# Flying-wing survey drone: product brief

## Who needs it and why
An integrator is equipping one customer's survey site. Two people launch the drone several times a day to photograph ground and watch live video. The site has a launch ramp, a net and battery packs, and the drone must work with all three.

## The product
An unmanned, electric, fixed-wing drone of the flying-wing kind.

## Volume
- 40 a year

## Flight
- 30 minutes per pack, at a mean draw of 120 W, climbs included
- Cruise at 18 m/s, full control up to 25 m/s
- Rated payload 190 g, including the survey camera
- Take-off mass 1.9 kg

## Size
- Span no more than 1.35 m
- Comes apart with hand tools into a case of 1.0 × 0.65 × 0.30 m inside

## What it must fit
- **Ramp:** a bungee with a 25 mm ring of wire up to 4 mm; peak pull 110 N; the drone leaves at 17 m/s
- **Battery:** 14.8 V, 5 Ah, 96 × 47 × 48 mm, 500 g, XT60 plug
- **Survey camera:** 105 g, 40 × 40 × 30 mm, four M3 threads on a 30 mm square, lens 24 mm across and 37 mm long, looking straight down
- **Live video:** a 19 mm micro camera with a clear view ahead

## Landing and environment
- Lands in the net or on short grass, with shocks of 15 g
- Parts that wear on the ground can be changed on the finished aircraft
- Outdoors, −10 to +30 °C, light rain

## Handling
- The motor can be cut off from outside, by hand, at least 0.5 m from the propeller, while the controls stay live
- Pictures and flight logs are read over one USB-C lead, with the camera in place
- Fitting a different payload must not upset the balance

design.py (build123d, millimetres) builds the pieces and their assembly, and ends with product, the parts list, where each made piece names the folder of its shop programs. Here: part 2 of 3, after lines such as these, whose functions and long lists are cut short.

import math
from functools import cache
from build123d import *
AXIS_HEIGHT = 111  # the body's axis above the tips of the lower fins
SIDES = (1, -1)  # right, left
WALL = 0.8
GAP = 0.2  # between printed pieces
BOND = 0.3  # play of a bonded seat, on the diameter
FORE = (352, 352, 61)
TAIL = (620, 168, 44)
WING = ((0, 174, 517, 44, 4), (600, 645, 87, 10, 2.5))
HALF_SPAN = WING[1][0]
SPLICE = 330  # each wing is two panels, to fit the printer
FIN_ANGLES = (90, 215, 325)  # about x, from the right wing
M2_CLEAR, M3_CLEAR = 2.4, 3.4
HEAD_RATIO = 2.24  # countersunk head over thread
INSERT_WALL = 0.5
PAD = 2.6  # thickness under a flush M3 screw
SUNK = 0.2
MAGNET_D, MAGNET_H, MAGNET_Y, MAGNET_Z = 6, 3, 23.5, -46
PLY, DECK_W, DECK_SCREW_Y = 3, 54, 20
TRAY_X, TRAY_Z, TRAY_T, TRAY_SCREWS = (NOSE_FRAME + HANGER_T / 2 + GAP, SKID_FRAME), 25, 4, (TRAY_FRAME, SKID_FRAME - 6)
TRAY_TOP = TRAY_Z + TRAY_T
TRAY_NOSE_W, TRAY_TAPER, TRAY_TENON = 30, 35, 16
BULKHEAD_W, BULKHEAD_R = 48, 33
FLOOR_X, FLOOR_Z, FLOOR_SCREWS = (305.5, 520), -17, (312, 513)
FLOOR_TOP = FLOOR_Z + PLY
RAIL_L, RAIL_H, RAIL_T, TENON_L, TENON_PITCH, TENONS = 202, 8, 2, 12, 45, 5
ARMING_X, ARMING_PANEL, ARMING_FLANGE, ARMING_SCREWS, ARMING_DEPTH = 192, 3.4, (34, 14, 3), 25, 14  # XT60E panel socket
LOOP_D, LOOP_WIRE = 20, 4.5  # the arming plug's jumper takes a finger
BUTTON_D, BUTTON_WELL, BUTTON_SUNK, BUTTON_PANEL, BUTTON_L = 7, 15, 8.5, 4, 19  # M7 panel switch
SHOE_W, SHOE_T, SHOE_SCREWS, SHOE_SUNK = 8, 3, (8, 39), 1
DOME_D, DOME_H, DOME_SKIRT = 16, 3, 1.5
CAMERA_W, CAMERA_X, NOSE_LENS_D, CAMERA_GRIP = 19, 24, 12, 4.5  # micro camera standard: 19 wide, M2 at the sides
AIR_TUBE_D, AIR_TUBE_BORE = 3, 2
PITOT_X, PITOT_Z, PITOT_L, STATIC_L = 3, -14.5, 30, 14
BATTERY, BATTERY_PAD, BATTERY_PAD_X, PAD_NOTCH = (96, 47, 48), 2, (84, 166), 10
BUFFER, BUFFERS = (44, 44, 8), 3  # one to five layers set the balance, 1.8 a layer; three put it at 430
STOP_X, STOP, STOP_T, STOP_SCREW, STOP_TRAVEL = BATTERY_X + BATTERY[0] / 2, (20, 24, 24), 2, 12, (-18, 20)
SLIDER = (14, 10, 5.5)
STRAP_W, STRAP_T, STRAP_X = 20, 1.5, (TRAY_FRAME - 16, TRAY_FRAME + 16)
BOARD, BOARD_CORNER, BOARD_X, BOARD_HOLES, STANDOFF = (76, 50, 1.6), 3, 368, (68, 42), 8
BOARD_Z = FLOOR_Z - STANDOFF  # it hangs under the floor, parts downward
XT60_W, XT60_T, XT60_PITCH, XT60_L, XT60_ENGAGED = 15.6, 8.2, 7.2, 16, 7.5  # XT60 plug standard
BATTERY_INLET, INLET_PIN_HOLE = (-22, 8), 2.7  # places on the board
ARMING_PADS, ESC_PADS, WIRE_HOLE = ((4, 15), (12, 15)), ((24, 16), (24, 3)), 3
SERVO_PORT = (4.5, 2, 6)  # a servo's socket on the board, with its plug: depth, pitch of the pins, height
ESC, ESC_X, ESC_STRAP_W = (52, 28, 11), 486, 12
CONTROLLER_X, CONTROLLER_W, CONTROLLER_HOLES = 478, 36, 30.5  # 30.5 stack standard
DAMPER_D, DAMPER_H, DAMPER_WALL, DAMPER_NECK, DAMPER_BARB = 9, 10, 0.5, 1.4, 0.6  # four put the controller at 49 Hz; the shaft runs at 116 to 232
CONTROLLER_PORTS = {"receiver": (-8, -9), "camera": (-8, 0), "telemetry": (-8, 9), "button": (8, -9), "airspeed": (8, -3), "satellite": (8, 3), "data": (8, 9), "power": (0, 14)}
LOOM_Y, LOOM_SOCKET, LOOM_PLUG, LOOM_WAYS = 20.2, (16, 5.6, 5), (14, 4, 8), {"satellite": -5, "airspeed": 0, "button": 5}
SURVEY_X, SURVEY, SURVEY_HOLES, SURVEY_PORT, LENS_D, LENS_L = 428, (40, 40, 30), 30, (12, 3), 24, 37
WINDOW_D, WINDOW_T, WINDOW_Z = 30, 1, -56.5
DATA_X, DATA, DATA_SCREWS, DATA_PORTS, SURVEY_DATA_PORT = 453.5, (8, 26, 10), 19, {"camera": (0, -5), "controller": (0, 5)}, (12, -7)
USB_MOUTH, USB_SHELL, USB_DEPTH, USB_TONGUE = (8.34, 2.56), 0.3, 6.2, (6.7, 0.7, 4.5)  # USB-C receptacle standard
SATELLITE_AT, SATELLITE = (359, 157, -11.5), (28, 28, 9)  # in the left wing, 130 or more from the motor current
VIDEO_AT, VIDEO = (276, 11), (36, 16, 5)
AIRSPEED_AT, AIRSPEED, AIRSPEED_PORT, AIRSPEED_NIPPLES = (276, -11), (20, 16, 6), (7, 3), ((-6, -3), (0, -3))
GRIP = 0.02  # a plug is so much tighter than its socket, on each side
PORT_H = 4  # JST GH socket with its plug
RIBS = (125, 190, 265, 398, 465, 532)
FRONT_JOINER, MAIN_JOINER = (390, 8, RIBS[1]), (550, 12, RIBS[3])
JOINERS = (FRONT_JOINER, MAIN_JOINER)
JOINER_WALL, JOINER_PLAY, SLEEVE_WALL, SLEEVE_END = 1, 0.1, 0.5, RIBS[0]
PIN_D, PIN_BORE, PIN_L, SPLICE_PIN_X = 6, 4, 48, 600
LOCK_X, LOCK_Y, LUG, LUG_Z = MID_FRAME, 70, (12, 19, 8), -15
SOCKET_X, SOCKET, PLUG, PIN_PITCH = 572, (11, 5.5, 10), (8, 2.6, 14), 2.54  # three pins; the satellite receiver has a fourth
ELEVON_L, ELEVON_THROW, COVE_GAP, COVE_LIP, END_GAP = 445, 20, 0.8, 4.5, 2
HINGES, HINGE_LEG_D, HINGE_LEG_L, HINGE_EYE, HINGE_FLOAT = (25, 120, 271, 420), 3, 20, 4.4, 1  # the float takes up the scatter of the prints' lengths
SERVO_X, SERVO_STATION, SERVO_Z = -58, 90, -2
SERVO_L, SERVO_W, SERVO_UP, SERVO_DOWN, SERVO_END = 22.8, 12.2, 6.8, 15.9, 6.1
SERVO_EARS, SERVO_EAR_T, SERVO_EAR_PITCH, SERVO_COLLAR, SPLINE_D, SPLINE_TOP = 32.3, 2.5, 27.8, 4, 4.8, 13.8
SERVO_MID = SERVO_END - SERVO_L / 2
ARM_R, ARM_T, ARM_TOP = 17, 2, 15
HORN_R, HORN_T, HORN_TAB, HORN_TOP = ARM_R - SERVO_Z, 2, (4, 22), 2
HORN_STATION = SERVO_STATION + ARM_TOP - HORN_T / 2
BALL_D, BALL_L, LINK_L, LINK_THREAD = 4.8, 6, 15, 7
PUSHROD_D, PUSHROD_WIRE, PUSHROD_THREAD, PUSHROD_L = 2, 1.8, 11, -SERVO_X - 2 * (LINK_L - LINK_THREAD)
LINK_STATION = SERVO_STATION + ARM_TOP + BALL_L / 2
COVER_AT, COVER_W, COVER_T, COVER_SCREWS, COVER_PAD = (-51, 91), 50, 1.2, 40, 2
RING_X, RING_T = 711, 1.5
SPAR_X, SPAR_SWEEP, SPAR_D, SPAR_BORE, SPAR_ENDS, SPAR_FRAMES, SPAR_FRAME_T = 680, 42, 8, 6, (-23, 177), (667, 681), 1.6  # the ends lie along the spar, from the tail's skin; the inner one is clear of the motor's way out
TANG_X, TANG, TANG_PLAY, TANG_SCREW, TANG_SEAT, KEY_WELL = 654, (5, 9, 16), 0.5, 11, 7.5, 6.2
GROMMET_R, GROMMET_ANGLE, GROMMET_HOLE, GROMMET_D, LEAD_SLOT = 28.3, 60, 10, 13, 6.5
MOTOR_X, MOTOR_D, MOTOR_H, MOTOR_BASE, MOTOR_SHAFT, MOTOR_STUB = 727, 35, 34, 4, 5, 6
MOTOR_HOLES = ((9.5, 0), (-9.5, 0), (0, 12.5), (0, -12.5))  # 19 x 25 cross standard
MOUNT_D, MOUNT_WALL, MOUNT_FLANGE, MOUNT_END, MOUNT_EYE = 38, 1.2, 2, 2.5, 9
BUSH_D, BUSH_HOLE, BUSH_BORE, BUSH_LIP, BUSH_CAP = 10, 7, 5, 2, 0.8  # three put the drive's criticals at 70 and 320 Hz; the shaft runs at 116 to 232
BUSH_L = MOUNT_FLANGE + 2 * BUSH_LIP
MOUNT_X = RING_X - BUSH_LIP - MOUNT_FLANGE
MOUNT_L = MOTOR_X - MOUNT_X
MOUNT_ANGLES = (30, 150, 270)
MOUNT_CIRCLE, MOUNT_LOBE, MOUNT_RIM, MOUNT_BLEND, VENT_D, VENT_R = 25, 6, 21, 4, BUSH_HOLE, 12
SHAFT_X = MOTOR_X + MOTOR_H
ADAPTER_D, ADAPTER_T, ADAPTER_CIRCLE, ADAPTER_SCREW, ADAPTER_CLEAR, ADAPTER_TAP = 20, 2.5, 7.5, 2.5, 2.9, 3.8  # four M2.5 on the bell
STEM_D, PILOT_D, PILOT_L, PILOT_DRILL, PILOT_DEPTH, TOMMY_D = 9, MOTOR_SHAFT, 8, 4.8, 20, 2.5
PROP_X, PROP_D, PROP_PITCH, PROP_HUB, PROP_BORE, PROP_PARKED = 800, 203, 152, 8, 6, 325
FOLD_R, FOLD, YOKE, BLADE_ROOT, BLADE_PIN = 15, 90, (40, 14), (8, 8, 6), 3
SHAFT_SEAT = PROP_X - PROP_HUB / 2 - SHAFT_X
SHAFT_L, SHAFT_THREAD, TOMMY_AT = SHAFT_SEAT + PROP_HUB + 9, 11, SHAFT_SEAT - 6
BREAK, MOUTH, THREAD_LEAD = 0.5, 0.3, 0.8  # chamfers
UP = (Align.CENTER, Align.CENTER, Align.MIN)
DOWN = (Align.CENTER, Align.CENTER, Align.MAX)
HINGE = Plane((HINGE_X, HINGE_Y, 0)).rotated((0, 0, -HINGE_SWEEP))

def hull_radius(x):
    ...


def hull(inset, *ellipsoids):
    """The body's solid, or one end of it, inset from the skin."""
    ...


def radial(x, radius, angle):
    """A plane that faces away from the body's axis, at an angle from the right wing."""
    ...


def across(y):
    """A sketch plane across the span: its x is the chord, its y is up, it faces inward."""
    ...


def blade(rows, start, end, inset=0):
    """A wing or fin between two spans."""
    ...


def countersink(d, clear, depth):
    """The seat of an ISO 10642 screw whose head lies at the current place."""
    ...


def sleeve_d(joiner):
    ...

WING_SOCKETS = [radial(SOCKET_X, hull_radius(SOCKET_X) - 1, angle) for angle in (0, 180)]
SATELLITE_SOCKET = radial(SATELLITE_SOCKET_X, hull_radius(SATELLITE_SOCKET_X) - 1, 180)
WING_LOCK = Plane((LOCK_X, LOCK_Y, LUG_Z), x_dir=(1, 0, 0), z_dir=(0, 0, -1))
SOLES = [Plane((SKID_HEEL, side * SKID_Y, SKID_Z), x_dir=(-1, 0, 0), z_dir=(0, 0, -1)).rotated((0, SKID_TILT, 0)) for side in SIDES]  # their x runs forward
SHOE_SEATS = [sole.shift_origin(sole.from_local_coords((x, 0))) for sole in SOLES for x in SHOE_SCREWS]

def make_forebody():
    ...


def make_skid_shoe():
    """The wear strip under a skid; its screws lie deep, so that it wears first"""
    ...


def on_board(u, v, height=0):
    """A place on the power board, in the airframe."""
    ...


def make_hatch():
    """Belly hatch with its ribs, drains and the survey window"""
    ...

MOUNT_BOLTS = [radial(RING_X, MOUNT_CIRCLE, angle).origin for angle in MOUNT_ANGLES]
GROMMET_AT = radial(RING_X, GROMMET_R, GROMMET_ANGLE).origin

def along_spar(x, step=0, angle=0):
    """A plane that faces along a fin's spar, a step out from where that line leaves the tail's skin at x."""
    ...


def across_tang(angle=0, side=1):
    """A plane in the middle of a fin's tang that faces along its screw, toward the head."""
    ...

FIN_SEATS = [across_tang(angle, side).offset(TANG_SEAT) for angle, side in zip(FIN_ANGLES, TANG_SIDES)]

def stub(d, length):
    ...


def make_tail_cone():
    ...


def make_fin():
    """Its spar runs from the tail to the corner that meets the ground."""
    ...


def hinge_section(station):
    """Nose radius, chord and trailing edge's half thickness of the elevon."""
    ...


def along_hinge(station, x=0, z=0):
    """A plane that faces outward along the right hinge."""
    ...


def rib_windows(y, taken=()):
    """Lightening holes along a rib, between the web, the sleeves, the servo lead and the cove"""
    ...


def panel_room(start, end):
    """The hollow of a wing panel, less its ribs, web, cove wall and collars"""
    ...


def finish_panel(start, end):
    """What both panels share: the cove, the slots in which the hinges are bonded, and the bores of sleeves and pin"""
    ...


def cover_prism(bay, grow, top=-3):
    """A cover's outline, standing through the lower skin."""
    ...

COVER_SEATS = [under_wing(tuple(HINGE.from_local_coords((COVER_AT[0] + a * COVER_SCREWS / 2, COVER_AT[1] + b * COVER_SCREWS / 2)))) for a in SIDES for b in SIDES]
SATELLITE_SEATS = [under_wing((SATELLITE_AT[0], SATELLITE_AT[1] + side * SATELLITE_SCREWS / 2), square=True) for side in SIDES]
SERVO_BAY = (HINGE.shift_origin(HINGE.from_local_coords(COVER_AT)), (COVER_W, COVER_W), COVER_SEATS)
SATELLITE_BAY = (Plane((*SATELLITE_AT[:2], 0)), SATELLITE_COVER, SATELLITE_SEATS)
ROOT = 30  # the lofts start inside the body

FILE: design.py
def inner_panel(*bays):
    with BuildPart() as room:
        add(panel_room(ROOT, SPLICE))
        add(hull(-GAP - 1, FORE, TAIL), mode=Mode.SUBTRACT)  # root rib
        for joiner in JOINERS:
            with Locations(radial(joiner[0], hull_radius(joiner[0]) + 9, 0)):
                Cylinder(sleeve_d(joiner) / 2 + 1.2, 14, align=DOWN, mode=Mode.SUBTRACT)
                Box(3, 60, 14, align=DOWN, mode=Mode.SUBTRACT)  # a post ties each collar to both skins
        with Locations(WING_LOCK), Locations((0, 5)):  # the pad that is screwed to the body's lug
            Box(LUG[0] + 3, LUG[1] + 5, 10, align=UP, mode=Mode.SUBTRACT)
        for bay in bays:  # land round the cover
            add(cover_prism(bay, 2) - blade(WING, RIBS[0], SPLICE, COVER_T + GAP + 1), mode=Mode.SUBTRACT)
    with BuildPart() as panel:
        add(blade(WING, ROOT, SPLICE))
        add(hull(-GAP, FORE, TAIL), mode=Mode.SUBTRACT)
        add(room.part, mode=Mode.SUBTRACT)
        finish_panel(ROOT, SPLICE)
        # Root windows, the lug's way in and its screw
        extrude(across(FORE[2] + 2) * rib_windows(FORE[2] + 2, [(LOCK_X, LUG[0] / 2 + 3)]), amount=FORE[2] - ROOT, mode=Mode.SUBTRACT)
        with Locations(WING_LOCK):
            Box(LUG[0] + 1, 2 * LUG[1], LUG[2] + 0.5, align=DOWN, mode=Mode.SUBTRACT)
        with Locations(WING_LOCK.offset(PAD)):
            countersink(3, M3_CLEAR, 4)
        # Bays
        for bay in bays:
            add(cover_prism(bay, 0) - blade(WING, RIBS[0], SPLICE, COVER_T + GAP), mode=Mode.SUBTRACT)
            add(cover_prism(bay, -2.5), mode=Mode.SUBTRACT)
            with Locations(*[seat.offset(-COVER_PAD) for seat in bay[2]]):
                Cylinder(4.2, 5.5, align=DOWN)
                Cylinder(3.6, 3, align=UP, mode=Mode.SUBTRACT)
                Hole(1 + INSERT_WALL, 6)
    return panel.part


def make_right_inner_panel():
    with BuildPart() as panel:
        add(inner_panel(SERVO_BAY))
    return panel.part


def make_left_inner_panel():
    """It carries the satellite receiver too."""
    with BuildPart() as panel:
        add(inner_panel(SERVO_BAY, SATELLITE_BAY).mirror(Plane.XZ))
    return panel.part


def make_outer_panel():
    """Turned over, it serves the left wing too."""
    with BuildPart() as panel:
        add(blade(WING, SPLICE, HALF_SPAN))
        add(panel_room(SPLICE, HALF_SPAN), mode=Mode.SUBTRACT)
        finish_panel(SPLICE, HALF_SPAN)
    return panel.part


def elevon_solid(inset):
    with BuildPart() as solid:
        for station in (inset, ELEVON_L - inset):
            nose, chord, edge = (size - inset for size in hinge_section(station))
            with BuildSketch(across(station)):
                with BuildLine():
                    Spline([Vector(0, nose).rotate(Axis.Z, angle) for angle in range(0, 181, 15)])  # round about the hinge, so the cove's gap stays even through the throw
                    Polyline((0, -nose), (chord, -edge), (chord, edge), (0, nose))
                make_face()
        loft(ruled=True)
    return solid.part


@cache
def make_right_elevon():
    """Its origin is the inner end of the hinge"""
    eye, legs = HINGE_EYE / 2 + BOND, [Plane.YZ * Pos(station, 0) for station in HINGES]
    ribs = (55, 204, 330, 390)
    with BuildPart() as room:
        add(elevon_solid(WALL + 0.02))
        for station in ribs:
            with BuildSketch(across(station)):
                Rectangle(160, 30)
                with Locations((hinge_section(station)[1] / 4, 0)):
                    SlotOverall(hinge_section(station)[1] / 4, 4.2, mode=Mode.SUBTRACT)
            extrude(amount=WALL / 2, both=True, mode=Mode.SUBTRACT)
        with Locations(*legs):  # seats of the hinges
            with Locations((0, 0, eye + 1)):
                Box(2 * eye + 2.6, 30, 20, align=DOWN, mode=Mode.SUBTRACT)
            Cylinder(HINGE_LEG_D / 2 + 1, HINGE_LEG_L - 3, align=UP, mode=Mode.SUBTRACT)
            Box(WALL, 30, HINGE_LEG_L - 4, align=UP, mode=Mode.SUBTRACT)
        with Locations((HORN_TAB[1] + 2, HORN_STATION, 0)):
            Box(40, HORN_T + 3, 30, align=(Align.MAX, Align.CENTER, Align.CENTER), mode=Mode.SUBTRACT)
    with BuildPart() as elevon:
        add(elevon_solid(0))
        add(room.part, mode=Mode.SUBTRACT)
        for station in HINGES:  # the hinge's fixed leg swings in this pocket
            with BuildSketch(across(station)):
                Polygon((eye, -eye), (eye, eye), (-1.5, eye), (-12, eye + 7), (-12, -eye - 7), (-1.5, -eye), align=None)
            extrude(amount=eye + BOND, both=True, mode=Mode.SUBTRACT)
        with Locations(*legs):
            Cylinder((HINGE_LEG_D + BOND) / 2, HINGE_LEG_L + 0.5, align=UP, mode=Mode.SUBTRACT)
        with Locations((sum(HORN_TAB) / 2, HORN_STATION, HORN_TOP)):
            Box(HORN_TAB[1] - HORN_TAB[0] + 2 * GAP, HORN_T + BOND, 20, align=DOWN, mode=Mode.SUBTRACT)
        with Locations(across(0) * Pos(14, 0), across(ELEVON_L) * Pos(7, 0)):  # the powder runs out at the ends and the nose
            Cylinder(2.2, 4, mode=Mode.SUBTRACT)
        for station in (42, 80, 150, 180, 240, 300, 360, 404):
            with Locations(Plane.YZ * Pos(station, 0, -hinge_section(station)[0])):
                Cylinder(2.2, 4, mode=Mode.SUBTRACT)
    return elevon.part


def make_left_elevon():
    with BuildPart() as elevon:
        add(make_right_elevon().mirror(Plane.XZ))
    return elevon.part


EAR_X = [SERVO_X - SERVO_MID + side * SERVO_EAR_PITCH / 2 for side in SIDES]


@cache
def make_right_servo_cover():
    """A flush cover that carries the servo on two posts and two rails"""
    with BuildPart() as room:
        add(blade(WING, RIBS[0], SPLICE, COVER_T))
        with Locations(*[seat.offset(-COVER_PAD) for seat in COVER_SEATS]):
            Cylinder(3.3, 4, align=UP, mode=Mode.SUBTRACT)
        with Locations(HINGE):
            with Locations(*[(x + side * 0.6, SERVO_STATION - 4.5, SERVO_Z + 3) for x, side in zip(EAR_X, SIDES)]):
                Box(5.6, 9, 20, align=DOWN, mode=Mode.SUBTRACT)
            with Locations(*[(SERVO_X - SERVO_MID, SERVO_STATION - step, SERVO_Z - SERVO_W / 2) for step in (2, 13)]):
                Box(SERVO_EAR_PITCH, 2, 10, align=DOWN, mode=Mode.SUBTRACT)
    with BuildPart() as cover:
        add(blade(WING, RIBS[0] + 1, SPLICE - 1) & cover_prism(SERVO_BAY, -1.5 * GAP, top=3))
        add(room.part, mode=Mode.SUBTRACT)
        with Locations(*[seat.offset(-SUNK) for seat in COVER_SEATS]):
            countersink(2, M2_CLEAR, 3)
        with Locations(*[along_hinge(SERVO_STATION, x, SERVO_Z) for x in EAR_X]):
            Hole(0.9, 8)
        with BuildSketch(HINGE), Locations((SERVO_X, HORN_STATION)):  # the arm swings here
            SlotOverall(22, ARM_T + 2)
        extrude(amount=-20, mode=Mode.SUBTRACT)
    return cover.part


def make_left_servo_cover():
    with BuildPart() as cover:
        add(make_right_servo_cover().mirror(Plane.XZ))
    return cover.part


def make_satellite_cover():
    """A flush cover under the left wing; the receiver sits level on three rails and looks up through the skin"""
    with BuildPart() as room:
        add(blade(WING, RIBS[0], SPLICE, COVER_T))
        with Locations(*[seat.offset(-COVER_PAD) for seat in SATELLITE_SEATS]):
            Cylinder(3.3, 4, align=UP, mode=Mode.SUBTRACT)
        with Locations(SATELLITE_AT), GridLocations(10, 0, 3, 1):
            Box(3, SATELLITE[1] - 2, 10, align=DOWN, mode=Mode.SUBTRACT)
    with BuildPart() as right:
        add(blade(WING, RIBS[0] + 1, SPLICE - 1) & cover_prism(SATELLITE_BAY, -1.5 * GAP))
        add(room.part, mode=Mode.SUBTRACT)
        with Locations(*[seat.offset(-SUNK) for seat in SATELLITE_SEATS]):
            countersink(2, M2_CLEAR, 3)
    with BuildPart() as cover:
        add(right.part.mirror(Plane.XZ))
    return cover.part


def make_battery_stop():
    """It is slid up to the pack and clamped under the tray; its origin is its top front edge"""
    length, width, height = STOP
    with BuildPart() as stop:
        Box(length, width, PLY, align=(Align.MIN, Align.CENTER, Align.MAX))
        Box(STOP_T, width, height, align=(Align.MIN, Align.CENTER, Align.MAX))
        fillet(stop.edges().filter_by(Axis.X).group_by(Axis.Z)[0], 4)
        with BuildSketch(*[across(side * (width / 2 - 5)) for side in SIDES]):
            Polygon((1, -1), (length, -1), (length, -PLY), (STOP_T, 1 - height), (1, 1 - height), align=None)
        extrude(amount=0.6, both=True)
        with Locations((STOP_SCREW, 0)):
            Hole(M3_CLEAR / 2)
    return stop.part


def make_stop_slider():
    """The stop's nut, on top of the tray; two tongues in the slot keep it from turning"""
    with BuildPart() as slider:
        with BuildSketch():
            RectangleRounded(*SLIDER[:2], 3)
        extrude(amount=SLIDER[2])
        with GridLocations(SLIDER[0] - 4, 0, 2, 1):
            Box(4, M3_CLEAR - 2 * GAP, PLY - 1, align=DOWN)
        Hole(1.5 + INSERT_WALL)
    return slider.part


# ---------------------------------------------------------------- cut and turned pieces


def make_horn():
    """Its origin is on the hinge; two holes key the glue."""
    front, back = HORN_TAB
    with BuildPart() as horn:
        with BuildSketch():
            Polygon((front, HORN_TOP), (front, -9), (-3.5, 2 - HORN_R), (-3.5, -3.5 - HORN_R), (3, -3.5 - HORN_R), (back, -7), (back, HORN_TOP), align=None)
            fillet(vertices(), 2)
            with Locations((front + 5, -2.5), (back - 5, -2.5)):
                Circle(1.5, mode=Mode.SUBTRACT)
            with Locations((0, -HORN_R)):
                Circle(1, mode=Mode.SUBTRACT)  # M2
        extrude(amount=HORN_T / 2, both=True)
    return horn.part


def make_pushrod():
    """Wire of the pitch diameter, rolled up to M2 at both ends"""
    with BuildPart() as rod:
        Cylinder(PUSHROD_WIRE / 2, PUSHROD_L, align=UP)
        with Locations((0, 0, 0), (0, 0, PUSHROD_L - PUSHROD_THREAD)):
            Cylinder(PUSHROD_D / 2, PUSHROD_THREAD, align=UP)
    return rod.part


DECK_HOLES = {
    "tray": [(x, side * DECK_SCREW_Y) for x in TRAY_SCREWS for side in SIDES],
    "floor": [(x, side * DECK_SCREW_Y) for x in FLOOR_SCREWS for side in SIDES],
    "board": [(BOARD_X + a * BOARD_HOLES[0] / 2, b * BOARD_HOLES[1] / 2) for a in SIDES for b in SIDES],
    "camera": [(SURVEY_X + a * SURVEY_HOLES / 2, b * SURVEY_HOLES / 2) for a in SIDES for b in SIDES],
    "data": [(DATA_X, side * DATA_SCREWS / 2) for side in SIDES],
    "controller": [(CONTROLLER_X + a * CONTROLLER_HOLES / 2, b * CONTROLLER_HOLES / 2) for a in SIDES for b in SIDES],
}


def tray_outline():
    shoulder = TRAY_X[0] + PLY
    half = [(TRAY_X[0], TRAY_TENON / 2), (shoulder, TRAY_TENON / 2), (shoulder, TRAY_NOSE_W / 2), (shoulder + TRAY_TAPER, DECK_W / 2), (TRAY_X[1], DECK_W / 2)]
    with BuildSketch() as outline:
        Polygon(*[(x, -y) for x, y in half], *half[::-1], align=None)
        with Locations(*[(x, side * (BATTERY[1] / 2 + 5)) for x in STRAP_X for side in SIDES]):  # the straps pass here
            Rectangle(STRAP_W + 2, 10, mode=Mode.SUBTRACT)
        fillet(vertices().filter_by(lambda v: v.X > shoulder + 1), 1)
        with Locations((STOP_X + STOP_SCREW + sum(STOP_TRAVEL) / 2, 0)):  # the stop slides here
            Rectangle(STOP_TRAVEL[1] - STOP_TRAVEL[0] + SLIDER[0], M3_CLEAR, mode=Mode.SUBTRACT)
        with Locations((sum(BATTERY_PAD_X) / 2, 0)), GridLocations(40, 0, 2, 1):
            RectangleRounded(32, 20, 6, mode=Mode.SUBTRACT)
        with Locations((TRAY_SCREWS[1] - 7, 0)):
            RectangleRounded(14, 26, 4, mode=Mode.SUBTRACT)
    return outline.sketch


def make_battery_tray():
    """The battery hangs under it"""
    with BuildPart() as tray:
        extrude(tray_outline(), amount=TRAY_T)
        with Locations(*[Pos(x, y) * Rot(180, 0, 0) for x, y in DECK_HOLES["tray"]]):
            countersink(3, M3_CLEAR, TRAY_T)
    return tray.part


def make_battery_bulkhead():
    """The closed wall ahead of the pack, glued on the tray's tenon"""
    with BuildPart() as bulkhead:
        with BuildSketch():
            with Locations((0, TRAY_TOP)):
                Rectangle(BULKHEAD_W, TRAY_TOP + BATTERY[2] / 2, align=(Align.CENTER, Align.MAX))
                Rectangle(TRAY_TENON + GAP, TRAY_T, align=(Align.CENTER, Align.MAX), mode=Mode.SUBTRACT)
            Circle(BULKHEAD_R, mode=Mode.INTERSECT)
        extrude(amount=PLY)
    return bulkhead.part


def make_battery_buffer():
    """One layer of the cushion between bulkhead and pack"""
    with BuildPart() as buffer:
        with BuildSketch():
            RectangleRounded(*BUFFER[:2], 4)
        extrude(amount=BUFFER[2])
    return buffer.part


def usb_outline(grow):
    with BuildSketch() as outline:
        SlotOverall(USB_MOUTH[0] + 2 * grow, USB_MOUTH[1] + 2 * grow, rotation=90)
    return outline.sketch


def floor_outline():
    with BuildSketch() as outline:
        with Locations((sum(FLOOR_X) / 2, 0)):
            RectangleRounded(FLOOR_X[1] - FLOOR_X[0], DECK_W, 5)
            with GridLocations(TENON_PITCH, DECK_W, TENONS, 2):  # for the rails' tenons
                Rectangle(TENON_L + GAP, 2 * RAIL_T, mode=Mode.SUBTRACT)
        with Locations((SURVEY_X, 0)):
            Circle(LENS_D / 2 + 0.5, mode=Mode.SUBTRACT)
        with Locations((DATA_X, 0)):
            add(usb_outline(USB_SHELL + BOND), mode=Mode.SUBTRACT)
        edge = LOOM_Y + (LOOM_SOCKET[1] + BOND) / 2  # the strap, the loom's socket and the controller's supply pass here
        with Locations((CONTROLLER_X, 0)), GridLocations(0, edge + ESC[1] / 2, 1, 2):
            Rectangle(LOOM_SOCKET[0] + BOND, edge - ESC[1] / 2, mode=Mode.SUBTRACT)
        for x, length in ((FLOOR_SCREWS[0] + 3, 10), (BOARD_X + 21, 26), (FLOOR_SCREWS[1] - 6, 14)):
            with Locations((x, 0)):
                RectangleRounded(length, 28, 4, mode=Mode.SUBTRACT)
    return outline.sketch


def make_equipment_floor():
    """It comes out through the hatch with the boards on it: every lead to the airframe is plugged on its underside"""
    with BuildPart() as floor:
        extrude(floor_outline(), amount=PLY)
        with Locations(*[Pos(x, y) * Rot(180, 0, 0) for group in ("floor", "camera", "controller") for x, y in DECK_HOLES[group]]):
            countersink(3, M3_CLEAR, PLY)
        with Locations(*[Pos(x, y) * Rot(180, 0, 0) for x, y in DECK_HOLES["data"]]):
            countersink(2, M2_CLEAR, PLY)
        with Locations(*[Pos(x, y, PLY) for x, y in DECK_HOLES["board"]]):
            countersink(3, M3_CLEAR, PLY)
    return floor.part


def make_floor_rail():
    """Two of them keep the floor straight when a plug is pushed home"""
    with BuildPart() as rail:
        with BuildSketch():
            Trapezoid(RAIL_L, RAIL_H, 60, align=(Align.CENTER, Align.MIN))
            with GridLocations(TENON_PITCH, 0, TENONS, 1):
                Rectangle(TENON_L, PLY, align=(Align.CENTER, Align.MAX))
        extrude(amount=RAIL_T)
    return rail.part


def make_battery_pad():
    """Keeps the battery from sliding; the tray's front screws are driven through its notches"""
    with BuildPart() as pad:
        with BuildSketch():
            RectangleRounded(BATTERY_PAD_X[1] - BATTERY_PAD_X[0], BATTERY[1] - 4, 4)
            with Locations((TRAY_SCREWS[0] - sum(BATTERY_PAD_X) / 2, 0)), GridLocations(0, 2 * DECK_SCREW_Y + PAD_NOTCH, 1, 2):
                SlotCenterToCenter(PAD_NOTCH, PAD_NOTCH, rotation=90, mode=Mode.SUBTRACT)
        extrude(amount=BATTERY_PAD)
    return pad.part


def make_survey_window():
    with BuildPart() as window:
        Cylinder(WINDOW_D / 2, WINDOW_T, align=UP)
    return window.part


def tube(d, bore, length):
    with BuildPart() as piece:
        with BuildSketch():
            Circle(d / 2)
            if bore:
                Circle(bore / 2, mode=Mode.SUBTRACT)
        extrude(amount=length)
    return piece.part


def make_pitot_tube():
    return tube(AIR_TUBE_D, AIR_TUBE_BORE, PITOT_L)


def make_static_tube():
    return tube(AIR_TUBE_D, AIR_TUBE_BORE, STATIC_L)


def flange_outline():
    """The motor mount's flange: three lobes on a ring."""
    with BuildSketch() as outline:
        Circle(MOUNT_RIM)
        with PolarLocations(MOUNT_CIRCLE / 2, 3, MOUNT_ANGLES[0]):
            SlotCenterToCenter(MOUNT_CIRCLE, 2 * MOUNT_LOBE)
        fillet(vertices().filter_by(lambda v: abs(Vector(v).length - MOUNT_RIM) < 0.01), MOUNT_BLEND)
    return outline.sketch


def make_motor_mount():
    """A cup that leads the air into the motor and is its heat sink; it hangs on three silicone bushes and touches no nylon"""
    with BuildPart() as mount:
        extrude(flange_outline(), amount=MOUNT_FLANGE)
        Cylinder(MOUNT_D / 2, MOUNT_L, align=UP)
        chamfer(mount.edges().sort_by(Axis.Z)[-1], BREAK)
        Cylinder(MOUNT_D / 2 - MOUNT_WALL, MOUNT_L - MOUNT_END, align=UP, mode=Mode.SUBTRACT)
        Hole(MOUNT_EYE / 2)
        with Locations(*MOTOR_HOLES):
            Hole(M3_CLEAR / 2)
        with PolarLocations(VENT_R, 4, 45):
            Hole(VENT_D / 2)
        with PolarLocations(MOUNT_CIRCLE, 3, MOUNT_ANGLES[0]):
            Hole(BUSH_HOLE / 2)
    return mount.part


def drill_point(d):
    return d / 2 / math.tan(math.radians(59))


ADAPTER_BOLTS = [tuple(Vector(ADAPTER_CIRCLE, 0).rotate(Axis.Z, angle))[:2] for angle in range(45, 360, 90)]


def make_propeller_shaft():
    """Centred on the motor's shaft and bolted to its bell, it runs in the motor's two bearings alone; its seat takes a hub of 6 mm bore"""
    stem, pilot, drill, seat = STEM_D / 2, PILOT_D / 2, PILOT_DRILL / 2, PROP_BORE / 2
    with BuildPart() as shaft:
        with BuildSketch(Plane.XZ):
            Polygon((pilot, MOUTH), (pilot + MOUTH, 0), (ADAPTER_D / 2, 0), (ADAPTER_D / 2, ADAPTER_T), (stem, ADAPTER_T), (stem, SHAFT_SEAT), (seat, SHAFT_SEAT),
                    (seat, SHAFT_L - THREAD_LEAD), (seat - THREAD_LEAD, SHAFT_L), (0, SHAFT_L),
                    (0, PILOT_DEPTH + drill_point(PILOT_DRILL)), (drill, PILOT_DEPTH), (drill, PILOT_L), (pilot, PILOT_L), align=None)
        revolve(axis=Axis.Z)
        with Locations(*ADAPTER_BOLTS):
            Hole(ADAPTER_CLEAR / 2)
        with Locations(Plane.YZ * Pos(0, TOMMY_AT)):  # a pin holds the shaft here while the nut is tightened
            Hole(TOMMY_D / 2)
    return shaft.part


INLET_PINS = [(BATTERY_INLET[0], BATTERY_INLET[1] + side * XT60_PITCH / 2) for side in SIDES]


def make_power_board():
    """Current sensor, the arming loop's pads and two 5 V converters"""
    with BuildPart() as board:
        with BuildSketch():
            RectangleRounded(*BOARD[:2], BOARD_CORNER)
            with GridLocations(*BOARD_HOLES, 2, 2):
                Circle(1.6, mode=Mode.SUBTRACT)
            for places, hole in ((INLET_PINS, INLET_PIN_HOLE), (ARMING_PADS + ESC_PADS, WIRE_HOLE)):
                with Locations(*places):
                    Circle(hole / 2, mode=Mode.SUBTRACT)
        extrude(amount=BOARD[2])
    return board.part


# ---------------------------------------------------------------- bought parts


def make_joiner(joiner):
    with BuildPart() as piece:
        Cylinder(joiner[1] / 2, 2 * joiner[2])
        chamfer(piece.edges().filter_by(GeomType.CIRCLE), BREAK)
        Hole(joiner[1] / 2 - JOINER_WALL)
    return piece.part


def socket_half(joiner):
    return math.floor(hull_radius(joiner[0] + joiner[1] / 2) - 0.5)


def sleeve_start(joiner):
    return math.ceil(hull_radius(joiner[0] - joiner[1] / 2) + 0.5)


def make_socket_tube(joiner):
    return tube(sleeve_d(joiner), joiner[1] + JOINER_PLAY, 2 * socket_half(joiner))


def make_sleeve(joiner):
    with BuildPart() as sleeve:
        Cylinder(sleeve_d(joiner) / 2, SLEEVE_END + 3 - sleeve_start(joiner), align=UP)
        chamfer(sleeve.edges().sort_by(Axis.Z)[-1], MOUTH)
        Hole((joiner[1] + JOINER_PLAY) / 2)
    return sleeve.part


def make_fin_spar():
    with BuildPart() as spar:
        Cylinder(SPAR_D / 2, SPAR_ENDS[1] - SPAR_ENDS[0], align=UP)
        chamfer(spar.edges().filter_by(GeomType.CIRCLE), BREAK)
        Hole(SPAR_BORE / 2)
    return spar.part


def make_hinge_half(fixed):
    """One half of a pinned hinge point: the fork, or the eye that turns in it."""
    way, fork = -1 if fixed else 1, HINGE_EYE / 2 + GAP
    with BuildPart() as half:
        Cylinder(HINGE_EYE / 2, HINGE_EYE if fixed else 1.9)
        with Locations(Plane((way * HINGE_LEG_L, 0, 0), z_dir=(way, 0, 0))):
            add(stub(HINGE_LEG_D, HINGE_LEG_L - fork))
        with Locations((way * fork, 0)):
            Box(3, 2, HINGE_EYE - 0.4 if fixed else 1.8)
        if fixed:
            Cylinder(fork, 2, mode=Mode.SUBTRACT)
            Cylinder(0.5, HINGE_EYE)
        else:
            Hole(0.52)
    return half.part


def make_motor_base():
    with BuildPart() as base:
        with BuildSketch():
            Circle(16.5)
            with PolarLocations(VENT_R, 4, 45):
                Circle(3, mode=Mode.SUBTRACT)
            with Locations(*MOTOR_HOLES):
                Circle(1.5, mode=Mode.SUBTRACT)
        extrude(amount=MOTOR_BASE)
        Cylinder(5.6, MOTOR_H - 4.2, align=UP)  # bearing tube that carries the stator
        Hole(2.6)
    return base.part


def make_motor_stator():
    with BuildPart() as stator:
        with Locations((0, 0, (MOTOR_BASE + MOTOR_H - 2.6) / 2)):
            Cylinder(14, 14)  # 2814: the laminations
            Cylinder(13, MOTOR_H - MOTOR_BASE - 6)  # the coils
            Hole(5.6)
            with PolarLocations(11.8, 12):
                Box(8.4, 1.1, MOTOR_H, mode=Mode.SUBTRACT)
    return stator.part


def make_motor_bell():
    with BuildPart() as bell:
        with Locations((0, 0, MOTOR_BASE + 0.5)):
            Cylinder(MOTOR_D / 2, MOTOR_H - MOTOR_BASE - 1.5, align=UP)
            chamfer(bell.edges().sort_by(Axis.Z)[-1], 0.6)
            Cylinder(14.25, MOTOR_H - MOTOR_BASE - 3, align=UP, mode=Mode.SUBTRACT)
        with Locations((0, 0, MOTOR_H)):  # seat of the propeller shaft
            Cylinder(ADAPTER_D / 2, 2.5, align=DOWN)
            with Locations(*ADAPTER_BOLTS):
                Cylinder(ADAPTER_SCREW, ADAPTER_TAP, align=DOWN)
                Hole(ADAPTER_SCREW / 2, ADAPTER_TAP)
        with PolarLocations(12.2, 8, 22.5):
            Hole(1.9)
        with Locations((0, 0, 0.5)):
            Cylinder((MOTOR_SHAFT - 0.01) / 2, MOTOR_H + MOTOR_STUB - 0.5, align=UP)  # g6
        chamfer(bell.edges().sort_by(Axis.Z)[-1], 0.5)
    return bell.part


def make_propeller_hub():
    """The yoke with its two pins. An open blade lies on the bridge of its slot, a folded one on the slot's floor."""
    _, width, thick = BLADE_ROOT
    with BuildPart() as hub:
        Box(*YOKE, PROP_HUB)
        fillet(hub.edges().filter_by(Axis.Y).group_by(Axis.Z)[-1], 3)
        with PolarLocations(FOLD_R, 2):
            with Locations((-thick / 2 - 0.02, 0, -thick / 2 - 0.02)):
                Box(20, width + 0.1, 20, align=(Align.MIN, Align.CENTER, Align.MIN), mode=Mode.SUBTRACT)
            Cylinder(BLADE_PIN / 2, YOKE[1] + 1, rotation=(90, 0, 0))
        Hole(PROP_BORE / 2 + 0.02)
    return hub.part


def make_propeller_blade():
    """Its origin is on the shaft; turning right-handed about z, it blows toward +z, and it folds that way."""
    sections = ((21, 6.5, 4), (28, 14, 3.4), (40, 19.5, 2.4), (58, 20, 1.8), (80, 15.5, 1.3), (95, 9.5, 1), (PROP_D / 2, 4, 0.8))  # radius, chord, thickness
    wires = []
    for radius, chord, thick in sections:
        angle = min(math.degrees(math.atan(PROP_PITCH / (2 * math.pi * radius))), 15 + 1.2 * radius)
        middle, along = Vector(radius, 0, 0), Vector(0, 1, 0).rotate(Axis.X, -angle)
        front, back, rise = middle + along * chord / 2, middle - along * chord / 2, along.rotate(Axis.X, -90) * thick
        wires.append(Wire([Edge.make_three_point_arc(front, middle + rise * 0.7, back), Edge.make_three_point_arc(back, middle - rise * 0.3, front)]))
    with BuildPart() as propeller:
        add(Solid.make_loft(wires))
        with Locations((FOLD_R, 0)):
            Box(*BLADE_ROOT, align=(Align.MIN, Align.CENTER, Align.CENTER))
            Cylinder(BLADE_ROOT[2] / 2, BLADE_ROOT[1], rotation=(90, 0, 0))
            Cylinder(BLADE_PIN / 2 + 0.02, YOKE[1], rotation=(90, 0, 0), mode=Mode.SUBTRACT)
    return propeller.part


def make_servo_case():
    with BuildPart() as case:
        with Locations((SERVO_MID, 0, -SERVO_DOWN)):
            Box(SERVO_L, SERVO_W, SERVO_UP + SERVO_DOWN, align=UP)
        fillet(case.edges().filter_by(Axis.Z), 0.6)
        with BuildSketch(), Locations((SERVO_MID, 0)):
            RectangleRounded(SERVO_EARS, SERVO_W, 1)
            with GridLocations(SERVO_EAR_PITCH, 0, 2, 1):
                Circle(1.15, mode=Mode.SUBTRACT)
        extrude(amount=SERVO_EAR_T)
        with Locations((0, 0, SERVO_UP)):
            Cylinder(5.8, SERVO_COLLAR, align=UP)
            with Locations((-6.6, 0)):
                Cylinder(2.8, SERVO_COLLAR, align=UP)
        with Locations((0, 0, SERVO_UP + SERVO_COLLAR)):
            Hole(SPLINE_D / 2 + 0.05, 2)
    return case.part


def spline_teeth():
    with BuildSketch() as teeth:
        Circle(SPLINE_D / 2)
        with PolarLocations(SPLINE_D / 2, 21):
            Rectangle(0.5, 0.3, mode=Mode.SUBTRACT)
    return teeth.sketch


def make_servo_output():
    with BuildPart() as output:
        with Locations((0, 0, SERVO_UP + SERVO_COLLAR - 2)):
            Cylinder(SPLINE_D / 2, 2.4, align=UP)
        extrude(Plane.XY.offset(SPLINE_TOP) * spline_teeth(), amount=-3)
        with Locations((0, 0, SPLINE_TOP)):
            Hole(1, 4)
    return output.part


def make_servo_arm():
    with BuildPart() as arm:
        with BuildSketch(Plane.XY.offset(ARM_TOP)):
            with Locations((ARM_R / 2, 0)):
                SlotCenterToCenter(ARM_R, 5)
            with Locations((ARM_R, 0)):
                Circle(1, mode=Mode.SUBTRACT)
        extrude(amount=-ARM_T)
        with Locations((0, 0, ARM_TOP)):
            Cylinder(3.6, 3.6, align=DOWN)
            Hole(1.1)
        extrude(Plane.XY.offset(SPLINE_TOP) * spline_teeth(), amount=-3, mode=Mode.SUBTRACT)
    return arm.part

def make_link_socket():
    with BuildPart() as link:
        Cylinder(3.8, 3)
        with Locations(Plane.YZ.offset(LINK_L)):
            Cylinder(2.2, LINK_L - 4.5, align=DOWN)
            Hole(PUSHROD_D / 2, LINK_THREAD + 1.5)
        with Locations((4, 0)):
            Box(3, 3, 2.6)
        Sphere(BALL_D / 2 + 0.02, mode=Mode.SUBTRACT)
    return link.part


def make_link_ball():
    with BuildPart() as ball:
        Sphere(BALL_D / 2)
        Cylinder(1.75, BALL_L)
        Hole(1.03)
    return ball.part


def make_module(size, *ports):
    """A board in shrink sleeve, with its sockets on top."""
    with BuildPart() as module:
        Box(*size, align=UP)
        fillet(module.edges().filter_by(Axis.Z), 2)
        with Locations(*[(x, y, size[2]) for x, y in ports]):
            Box(4.3, 8, PORT_H, align=UP)
    return module.part


def make_radio(size, aerial):
    with BuildPart() as radio:
        add(make_module(size, (size[0] / 2 - 4, 0)))
        with Locations((4 - size[0] / 2, 0, size[2])):
            Cylinder(2.5, 8, align=UP)
            Cylinder(1.2, aerial, align=UP)
    return radio.part


def make_airspeed_sensor():
    with BuildPart() as sensor:
        add(make_module(AIRSPEED, AIRSPEED_PORT))
        with Locations(*[(x, y, AIRSPEED[2]) for x, y in AIRSPEED_NIPPLES]):
            Cylinder(AIR_TUBE_D / 2, 5, align=UP)
            Cylinder(AIR_TUBE_BORE / 2, 5, align=UP, mode=Mode.SUBTRACT)
    return sensor.part


def make_satellite_receiver():
    with BuildPart() as receiver:
        Box(*SATELLITE[:2], SATELLITE[2] - 4, align=UP)
        Box(SATELLITE[0] - 4, SATELLITE[1] - 4, SATELLITE[2], align=UP)  # ceramic aerial
        fillet(receiver.edges().filter_by(Axis.Z), 2)
    return receiver.part


def make_flight_controller():
    with BuildPart() as controller:
        with BuildSketch():
            RectangleRounded(CONTROLLER_W, CONTROLLER_W, 3)
            with GridLocations(CONTROLLER_HOLES, CONTROLLER_HOLES, 2, 2):
                Circle(1.6, mode=Mode.SUBTRACT)
        extrude(amount=BOARD[2])
        Box(14, 14, 1.5, align=DOWN)  # processor
        with Locations((0, 0, BOARD[2])):
            with GridLocations(0, 8, 1, 3):  # gyros, barometer
                Box(4, 4, 1, align=UP)
            with Locations(*CONTROLLER_PORTS.values()):
                Box(8, 4.3, PORT_H, align=UP)
    return controller.part


def make_survey_camera():
    with BuildPart() as camera:
        add(make_module(SURVEY, SURVEY_PORT, SURVEY_DATA_PORT))
        Cylinder(LENS_D / 2 - 1, LENS_L, align=DOWN)
        with Locations((0, 0, -LENS_L + 5), (0, 0, -LENS_L + 19)):  # focus and iris rings
            Cylinder(LENS_D / 2, 10)
        with Locations((0, 0, -LENS_L)):
            Cylinder(LENS_D / 2 - 3, 3, mode=Mode.SUBTRACT)
        with GridLocations(SURVEY_HOLES, SURVEY_HOLES, 2, 2):
            Cylinder(1.5, 5, align=UP, mode=Mode.SUBTRACT)
    return camera.part


def make_data_socket():
    """Its mouth stands through the floor, toward the hatch."""
    mouth = -PLY - 0.5
    with BuildPart() as socket:
        add(make_module(DATA, *DATA_PORTS.values()))
        extrude(usb_outline(USB_SHELL), amount=mouth)
        extrude(Plane.XY.offset(mouth) * usb_outline(0), amount=USB_DEPTH, mode=Mode.SUBTRACT)
        with Locations((0, 0, mouth + USB_DEPTH)):
            Box(USB_TONGUE[1], USB_TONGUE[0], USB_TONGUE[2], align=DOWN)
        with GridLocations(0, DATA_SCREWS, 1, 2):
            Cylinder(1, 4.5, align=UP, mode=Mode.SUBTRACT)
    return socket.part


def make_nose_camera():
    with BuildPart() as camera:
        Box(12, CAMERA_W, CAMERA_W)
        fillet(camera.edges().filter_by(Axis.X), 2)
        with Locations(Plane.YZ):
            Cylinder(NOSE_LENS_D / 2, CAMERA_X - DOME_H - DOME_SKIRT - 1, align=DOWN)
        with Locations(*[radial(0, CAMERA_W / 2, angle) for angle in (0, 180)]):
            Hole(1, 4.5)
    return camera.part


def make_nose_dome():
    radius = ((DOME_D / 2) ** 2 + DOME_H**2) / (2 * DOME_H)
    with BuildPart() as dome:
        with BuildSketch(Plane.XZ):
            with Locations((0, radius)):
                Circle(radius)
                Circle(radius - 1, mode=Mode.SUBTRACT)
            with Locations((DOME_D / 2 - 1, DOME_H)):
                Rectangle(1, DOME_SKIRT, align=(Align.MIN, Align.MIN))
            Rectangle(DOME_D / 2, DOME_H + DOME_SKIRT, align=(Align.MIN, Align.MIN), mode=Mode.INTERSECT)
        revolve(axis=Axis.Z)
    return dome.part


def make_battery():
    with BuildPart() as battery:
        Box(*BATTERY, align=DOWN)
        fillet(battery.edges(), 2)
    return battery.part


def make_strap(width, across_load, height):
    """A hook-and-loop strap, drawn closed; its origin is under its top run."""
    with BuildPart() as strap:
        with BuildSketch(Plane.YZ), Locations((0, -height / 2)):
            RectangleRounded(across_load + 2 * STRAP_T, height + 2 * STRAP_T, STRAP_T)
            Rectangle(across_load, height, mode=Mode.SUBTRACT)
        extrude(amount=width / 2, both=True)
    return strap.part


def plug_outline(inset, width=XT60_W):
    """The keyed section of an XT60 or MR60 plug."""
    with BuildSketch() as outline:
        Rectangle(width - 2 * inset, XT60_T - 2 * inset)
        chamfer(vertices().group_by(Axis.X)[-1], 2.5 - inset / 2)
    return outline.sketch


def make_speed_controller():
    with BuildPart() as controller:
        Box(*ESC, align=DOWN)
        fillet(controller.edges().filter_by(Axis.Z), 2)
        with Locations((0, 0, -ESC[2])), GridLocations(0, 3, 1, 8):  # cooling fins
            Box(ESC[0] - 12, 1.6, 4, mode=Mode.SUBTRACT)
        extrude(Plane.YZ.offset(ESC[0] / 2) * Pos(0, -ESC[2] / 2) * plug_outline(1, 20), amount=-XT60_ENGAGED, mode=Mode.SUBTRACT)
    return controller.part


def make_plug(width=XT60_W):
    """The half with the nose; its origin is the face that it mates on, the nose points to +z."""
    with BuildPart() as plug:
        extrude(plug_outline(0, width), amount=XT60_ENGAGED - XT60_L)
        extrude(plug_outline(1 - GRIP, width), amount=XT60_ENGAGED)
    return plug.part


def make_arming_socket():
    with BuildPart() as socket:
        extrude(plug_outline(0), amount=-ARMING_DEPTH)
        extrude(plug_outline(1 - GRIP), amount=XT60_ENGAGED)
        with BuildSketch(Plane.XY.offset(-ARMING_PANEL)):
            RectangleRounded(*ARMING_FLANGE[:2], 4)
            with GridLocations(ARMING_SCREWS, 0, 2, 1):
                Circle(1.5, mode=Mode.SUBTRACT)
        extrude(amount=-ARMING_FLANGE[2])
    return socket.part


def make_arming_plug():
    """Its jumper stands out as a loop."""
    with BuildPart() as plug:
        extrude(plug_outline(0), amount=XT60_L)
        extrude(plug_outline(1), amount=XT60_ENGAGED, mode=Mode.SUBTRACT)
        with Locations((0, 0, XT60_L + LOOP_D / 2)):
            Torus((LOOP_D + LOOP_WIRE) / 2, LOOP_WIRE / 2, rotation=(90, 0, 0))
    return plug.part


def loom_outline(grow):
    with BuildSketch() as outline:
        Rectangle(LOOM_PLUG[0] + 2 * grow, LOOM_PLUG[1] + 2 * grow)
        chamfer(vertices().group_by(Axis.Y)[-1], 0.7)  # its key
    return outline.sketch


def make_loom_socket():
    """It stands through the floor with its mouth toward the hatch."""
    with BuildPart() as socket:
        Box(*LOOM_SOCKET, align=UP)
        with Locations((0, 0, PLY)):
            Box(LOOM_SOCKET[0] + 3, LOOM_SOCKET[1], 1, align=UP)
        extrude(loom_outline(0), amount=LOOM_PLUG[2] / 2, mode=Mode.SUBTRACT)
    return socket.part


def make_loom_plug():
    with BuildPart() as plug:
        extrude(loom_outline(GRIP), amount=LOOM_PLUG[2] / 2, both=True)
    return plug.part


def make_battery_inlet():
    with BuildPart() as inlet:
        extrude(plug_outline(0), amount=XT60_L + 2)
        extrude(plug_outline(1), amount=XT60_ENGAGED, mode=Mode.SUBTRACT)
        with Locations(Plane.XZ * Pos(0, XT60_L, XT60_T / 2)), GridLocations(XT60_PITCH, 0, 2, 1):
            Cylinder(INLET_PIN_HOLE / 2 - 0.1, 3, align=UP)
    return inlet.part


def make_board_socket(pins):
    """A servo's socket on the power board, with its plug."""
    depth, pitch, height = SERVO_PORT
    with BuildPart() as socket:
        Box(depth, pitch * (pins + 1), height, align=UP)
    return socket.part


def make_wing_socket(longer=0):
    with BuildPart() as socket:
        Box(SOCKET[0] + longer, *SOCKET[1:], align=DOWN)
        extrude(wing_plug_outline(0, longer), amount=-PLUG[2] / 2, mode=Mode.SUBTRACT)
    return socket.part


def wing_plug_outline(grow, longer):
    with BuildSketch() as outline:
        Rectangle(PLUG[0] + longer + 2 * grow, PLUG[1] + 2 * grow)
        chamfer(vertices().group_by(Axis.Y)[-1], 0.7)  # its key
    return outline.sketch


def make_wing_plug(longer=0):
    with BuildPart() as plug:
        extrude(wing_plug_outline(GRIP, longer), amount=PLUG[2] / 2, both=True)
    return plug.part


def make_safety_button():
    with BuildPart() as button:
        with Locations((0, 0, -BUTTON_PANEL)):
            Cylinder(4.75, 10, align=DOWN)
            Cylinder(BUTTON_D / 2, BUTTON_PANEL + 3, align=UP)
            with GridLocations(0, 2, 1, 2):  # solder tags
                Box(3, 0.6, BUTTON_L - BUTTON_PANEL, align=DOWN)
        Cylinder(2, 8, align=UP)
    return button.part


def make_damper():
    """A hollow ball with a barbed neck at each end."""
    neck, end = M3_CLEAR / 2, DAMPER_H / 2
    with BuildPart() as damper:
        with BuildSketch(Plane.XZ), Locations((0, end)):
            with BuildSketch():
                Polygon((0, end - 1), (3, end - 1), (3, end), (neck, end), (neck, end + DAMPER_NECK), (neck + DAMPER_BARB, end + DAMPER_NECK + DAMPER_BARB), (neck - 0.3, end + PLY), (0, end + PLY), align=None)
                mirror(about=Plane.XZ)
                Circle(DAMPER_D / 2)
                Circle(DAMPER_D / 2 - DAMPER_WALL, mode=Mode.SUBTRACT)
                with Locations((0.7, 0)):
                    Rectangle(DAMPER_D, 3 * DAMPER_H, align=(Align.MIN, Align.CENTER), mode=Mode.INTERSECT)
        revolve(axis=Axis.Z)
    return damper.part


def make_mount_bush():
    """Drawn as its sleeve squeezes it, by 15%; it stands on the motor ring."""
    with BuildPart() as bush:
        with Locations((0, 0, 0), (0, 0, BUSH_L - BUSH_LIP)):
            Cylinder(BUSH_D / 2, BUSH_LIP, align=UP)
        Cylinder(BUSH_HOLE / 2, BUSH_L, align=UP)
        Hole(BUSH_BORE / 2)
    return bush.part


def make_bush_sleeve():
    """The screw draws it hard onto the insert."""
    with BuildPart() as sleeve:
        Cylinder(BUSH_BORE / 2, BUSH_L, align=UP)
        with Locations((0, 0, BUSH_L)):
            Cylinder(BUSH_D / 2, BUSH_CAP, align=UP)
        Hole(1.6)
    return sleeve.part


def make_propeller_nut():
    """ISO 7040, M6."""
    with BuildPart() as nut:
        add(make_nut(PROP_BORE, 10, 5.2))
        Cylinder(4.7, 7, align=UP)
        chamfer(nut.edges().sort_by(Axis.Z)[-1], 0.7)
        Hole(PROP_BORE / 2)
    return nut.part


def make_grommet():
    with BuildPart() as grommet:
        with Locations((0, 0, -1), (0, 0, RING_T + 1)):
            Cylinder(GROMMET_D / 2, 2)
        fillet(grommet.edges().filter_by(GeomType.CIRCLE), 0.8)
        Cylinder(GROMMET_HOLE / 2, RING_T, align=UP)
        Hole(3.5)
    return grommet.part


def make_nut(d, flats, height):
    with BuildPart() as nut:
        with BuildSketch():
            RegularPolygon(flats / 2, 6, major_radius=False)
            Circle(d / 2, mode=Mode.SUBTRACT)
        extrude(amount=height)
    return nut.part


def make_screw(kind, d, length):
    """A screw whose head bears on z = 0; a countersunk one has its top there."""
    with BuildPart() as screw:
        Cylinder(d / 2, length, align=DOWN)
        chamfer(screw.edges().sort_by(Axis.Z)[0], 0.1 * d)
        top = {"countersunk": 0, "button": 0.55 * d, "cap": d, "pan": 0.8 * d}[kind]
        if kind == "countersunk":
            Cone(d / 2, HEAD_RATIO * d / 2, (HEAD_RATIO - 1) * d / 2, align=DOWN)
        else:
            Cylinder((0.9 if d == ADAPTER_SCREW else 0.95) * d, top, align=UP)
            fillet(screw.edges().sort_by(Axis.Z)[-1], 0.2 if kind == "cap" else 0.8 * top)
        with BuildSketch(Plane.XY.offset(top)):
            if kind == "pan":
                Rectangle(d, 0.5)
                Rectangle(0.5, d)
            else:
                RegularPolygon((0.375 if kind == "cap" else 1 / 3) * d, 6, major_radius=False)
        extrude(amount=-0.36 * d, mode=Mode.SUBTRACT)
    return screw.part


def make_insert(d, length):
    with BuildPart() as insert:
        Cylinder(d / 2 + INSERT_WALL, length, align=DOWN)
        Hole(d / 2)
    return insert.part


# ---------------------------------------------------------------- places in the aircraft

LIFT = Pos(0, 0, AXIS_HEIGHT)


def at(x, y, z, way=(0, 0, 1), x_way=None):
    """The place of a piece whose z points that way."""
    return LIFT * Plane((x, y, z), x_dir=x_way, z_dir=way).location


def on(plane, side=1):
    """The place of a piece on a plane, or on its mirror image in the left wing."""
    flip = lambda v: (v.X, side * v.Y, v.Z)
    return at(*flip(plane.origin), flip(plane.z_dir), flip(plane.x_dir))


def on_hinge(side, x, station, z, x_way=(1, 0, 0)):
    """The place of a piece whose z points outward along a hinge."""
    plane = along_hinge(station, x, z)
    return on(Plane(plane.origin, x_dir=HINGE.x_dir * x_way[0] + Vector(0, 0, x_way[2]), z_dir=plane.z_dir), side)


def on_axis(x, turn=0):
    return on(Plane.YZ.offset(x)) * Rot(0, 0, turn)


AFT, FORWARD, BELOW = (1, 0, 0), (-1, 0, 0), (0, 0, -1)
LINK_ENDS = (SERVO_X, 0)
BOARD_PLACE = at(BOARD_X, 0, BOARD_Z, BELOW, AFT)
INLET_PLACE = at(*on_board(BATTERY_INLET[0] - XT60_L, BATTERY_INLET[1], XT60_T / 2), AFT, (0, -1, 0))
CONTROLLER_Z = FLOOR_TOP + DAMPER_H
LOOM_PLACE = at(CONTROLLER_X, -LOOM_Y, FLOOR_Z)
VIDEO_PLACE, AIRSPEED_PLACE = at(*VIDEO_AT, TRAY_TOP, BELOW, FORWARD), at(*AIRSPEED_AT, TRAY_TOP, BELOW, AFT)
BLADE_PLACES = [on_axis(PROP_X, PROP_PARKED + turn) for turn in (0, 180)]

if __name__ == "__main__":
    fin, fin_spar, outer_panel, horn, pushrod = make_fin(), make_fin_spar(), make_outer_panel(), make_horn(), make_pushrod()
    servo_case, servo_output, servo_arm = make_servo_case(), make_servo_output(), make_servo_arm()
    link_socket, link_ball, hinge_fork, hinge_eye = make_link_socket(), make_link_ball(), make_hinge_half(True), make_hinge_half(False)
    wing_socket, servo_plug, propeller_blade = make_wing_socket(), make_wing_plug(), make_propeller_blade()
    standoff, lock_nut = make_nut(3, 5.5, STANDOFF), make_nut(2, 4, 1.6)
    front_sleeve, main_sleeve, pin = make_sleeve(FRONT_JOINER), make_sleeve(MAIN_JOINER), tube(PIN_D, PIN_BORE, PIN_L)
    magnet, damper, floor_rail, shoe, buffer = tube(MAGNET_D, 0, MAGNET_H), make_damper(), make_floor_rail(), make_skid_shoe(), make_battery_buffer()
    battery_strap = make_strap(STRAP_W, BATTERY[1], TRAY_T + BATTERY_PAD + BATTERY[2])
    insert, small_insert = make_insert(3, 5), make_insert(2, 4)
    flush_screw, short_screw, cover_screw = make_screw("countersunk", 3, 8), make_screw("countersunk", 3, 6), make_screw("countersunk", 2, 6)
    long_screw, button_screw, board_screw = make_screw("button", 3, 10), make_screw("button", 3, 6), make_screw("button", 3, 5)
    small_screw, link_screw, shaft_screw = make_screw("cap", 2, 4), make_screw("cap", 2, 8), make_screw("cap", ADAPTER_SCREW, 6)
    ear_screw, mount_screw, mount_bush, bush_sleeve = make_screw("pan", 2.2, 9.5), make_screw("button", 3, 12), make_mount_bush(), make_bush_sleeve()

    assembly = Compound(children=[
        LIFT * make_forebody(),  # Forebody-1
        LIFT * make_tail_cone(),  # Tail cone-1
        LIFT * make_hatch(),  # Belly hatch-1
        *[LIFT * Rot(angle, 0, 0) * fin for angle in FIN_ANGLES],  # Fin
        *[on(along_spar(SPAR_X, SPAR_ENDS[0], angle)) * fin_spar for angle in FIN_ANGLES],  # Fin spar
        *[on(across_tang(angle).offset(TANG[0] / 2)) * insert for angle in FIN_ANGLES],  # Fin insert
        *[on(seat) * long_screw for seat in FIN_SEATS],  # Fin screw, nylon patch
        *[on(sole) * shoe for sole in SOLES],  # Skid shoe
        *[on(seat) * small_insert for seat in SHOE_SEATS],  # Shoe insert
        *[on(seat.offset(SHOE_T - SHOE_SUNK)) * cover_screw for seat in SHOE_SEATS],  # Shoe screw, thread lock
        LIFT * make_right_inner_panel(),  # Right inner wing panel-1
        LIFT * make_left_inner_panel(),  # Left inner wing panel-1
        *[LIFT * Rot(angle, 0, 0) * outer_panel for angle in (0, 180)],  # Outer wing panel
        *[on(radial(SPLICE_PIN_X, SPLICE - PIN_L / 2, 0), side) * pin for side in SIDES],  # Splice pin
        on(radial(FRONT_JOINER[0], 0, 0)) * make_joiner(FRONT_JOINER),  # Front joiner-1
        on(radial(MAIN_JOINER[0], 0, 0)) * make_joiner(MAIN_JOINER),  # Main joiner-1
        on(radial(FRONT_JOINER[0], -socket_half(FRONT_JOINER), 0)) * make_socket_tube(FRONT_JOINER),  # Front socket tube-1
        on(radial(MAIN_JOINER[0], -socket_half(MAIN_JOINER), 0)) * make_socket_tube(MAIN_JOINER),  # Main socket tube-1
        *[on(radial(FRONT_JOINER[0], sleeve_start(FRONT_JOINER), 0), side) * front_sleeve for side in SIDES],  # Front sleeve
        *[on(radial(MAIN_JOINER[0], sleeve_start(MAIN_JOINER), 0), side) * main_sleeve for side in SIDES],  # Main sleeve
        *[on(WING_LOCK, side) * insert for side in SIDES],  # Wing insert
        *[on(WING_LOCK.offset(PAD), side) * flush_screw for side in SIDES],  # Wing screw, nylon patch
        *[on(seat) * wing_socket for seat in WING_SOCKETS],  # Wing socket
        *[on(seat) * servo_plug for seat in WING_SOCKETS],  # Servo plug
        on(HINGE) * make_right_elevon(),  # Right elevon-1
        on(HINGE, -1) * make_left_elevon(),  # Left elevon-1
        *[on_hinge(side, 0, station, 0) * hinge_fork for side in SIDES for station in HINGES],  # Hinge fork
        *[on_hinge(side, 0, station, 0) * hinge_eye for side in SIDES for station in HINGES],  # Hinge eye
        *[on(HINGE, side) * Pos(0, side * HORN_STATION) * Rot(90, 0, 0) * horn for side in SIDES],  # Elevon horn
        LIFT * make_right_servo_cover(),  # Right servo cover-1
        LIFT * make_left_servo_cover(),  # Left servo cover-1
        *[on(seat.offset(-COVER_PAD), side) * small_insert for side in SIDES for seat in COVER_SEATS],  # Cover insert
        *[on(seat.offset(-SUNK), side) * cover_screw for side in SIDES for seat in COVER_SEATS],  # Cover screw, thread lock
        LIFT * make_satellite_cover(),  # Satellite cover-1
        at(SATELLITE_AT[0], -SATELLITE_AT[1], SATELLITE_AT[2]) * make_satellite_receiver(),  # Satellite receiver-1
        *[on(seat.offset(-COVER_PAD), -1) * small_insert for seat in SATELLITE_SEATS],  # Satellite insert
        *[on(seat.offset(-SUNK), -1) * cover_screw for seat in SATELLITE_SEATS],  # Satellite screw, thread lock
        on(SATELLITE_SOCKET) * make_wing_socket(PIN_PITCH),  # Satellite socket-1
        on(SATELLITE_SOCKET) * make_wing_plug(PIN_PITCH),  # Satellite plug-1
        *[on_hinge(side, SERVO_X, SERVO_STATION, SERVO_Z, FORWARD) * servo_case for side in SIDES],  # Servo case
        *[on_hinge(side, SERVO_X, SERVO_STATION, SERVO_Z, BELOW) * servo_output for side in SIDES],  # Servo output
        *[on_hinge(side, SERVO_X, SERVO_STATION, SERVO_Z, BELOW) * servo_arm for side in SIDES],  # Servo arm
        *[on_hinge(side, SERVO_X, SERVO_STATION + ARM_TOP, SERVO_Z) * small_screw for side in SIDES],  # Arm screw, thread lock
        *[on_hinge(side, x, SERVO_STATION + SERVO_EAR_T, SERVO_Z) * ear_screw for side in SIDES for x in EAR_X],  # Servo screw
        *[on_hinge(side, SERVO_X + LINK_L - LINK_THREAD, LINK_STATION, -HORN_R) * Rot(0, 90, 0) * pushrod for side in SIDES],  # Pushrod
        *[on_hinge(side, x, LINK_STATION, -HORN_R, way) * link_socket for side in SIDES for x, way in zip(LINK_ENDS, (AFT, FORWARD))],  # Ball link
        *[on_hinge(side, x, LINK_STATION, -HORN_R) * link_ball for side in SIDES for x in LINK_ENDS],  # Link ball
        *[on_hinge(side, x, LINK_STATION, -HORN_R, way) * Pos(LINK_L, 0) * Rot(0, 90, 0) * lock_nut for side in SIDES for x, way in zip(LINK_ENDS, (AFT, FORWARD))],  # Pushrod lock nut
        *[on_hinge(side, x, LINK_STATION + BALL_L / 2, -HORN_R) * link_screw for side in SIDES for x in LINK_ENDS],  # Link screw, thread lock
        on_axis(MOUNT_X) * make_motor_mount(),  # Motor mount-1
        *[at(*bolt, FORWARD) * mount_bush for bolt in MOUNT_BOLTS],  # Mount bush
        *[at(*bolt, FORWARD) * bush_sleeve for bolt in MOUNT_BOLTS],  # Bush sleeve
        *[at(*bolt, FORWARD) * insert for bolt in MOUNT_BOLTS],  # Mount insert
        *[at(*bolt, FORWARD) * Pos(0, 0, BUSH_L + BUSH_CAP) * mount_screw for bolt in MOUNT_BOLTS],  # Mount screw, thread lock
        on_axis(MOTOR_X) * make_motor_base(),  # Motor base-1
        on_axis(MOTOR_X) * make_motor_stator(),  # Motor stator-1
        on_axis(MOTOR_X) * make_motor_bell(),  # Motor bell-1
        *[at(MOTOR_X - MOUNT_END, y, z, FORWARD) * button_screw for y, z in MOTOR_HOLES],  # Motor screw, thread lock
        at(*GROMMET_AT, AFT) * make_grommet(),  # Grommet-1
        on_axis(SHAFT_X) * make_propeller_shaft(),  # Propeller shaft-1
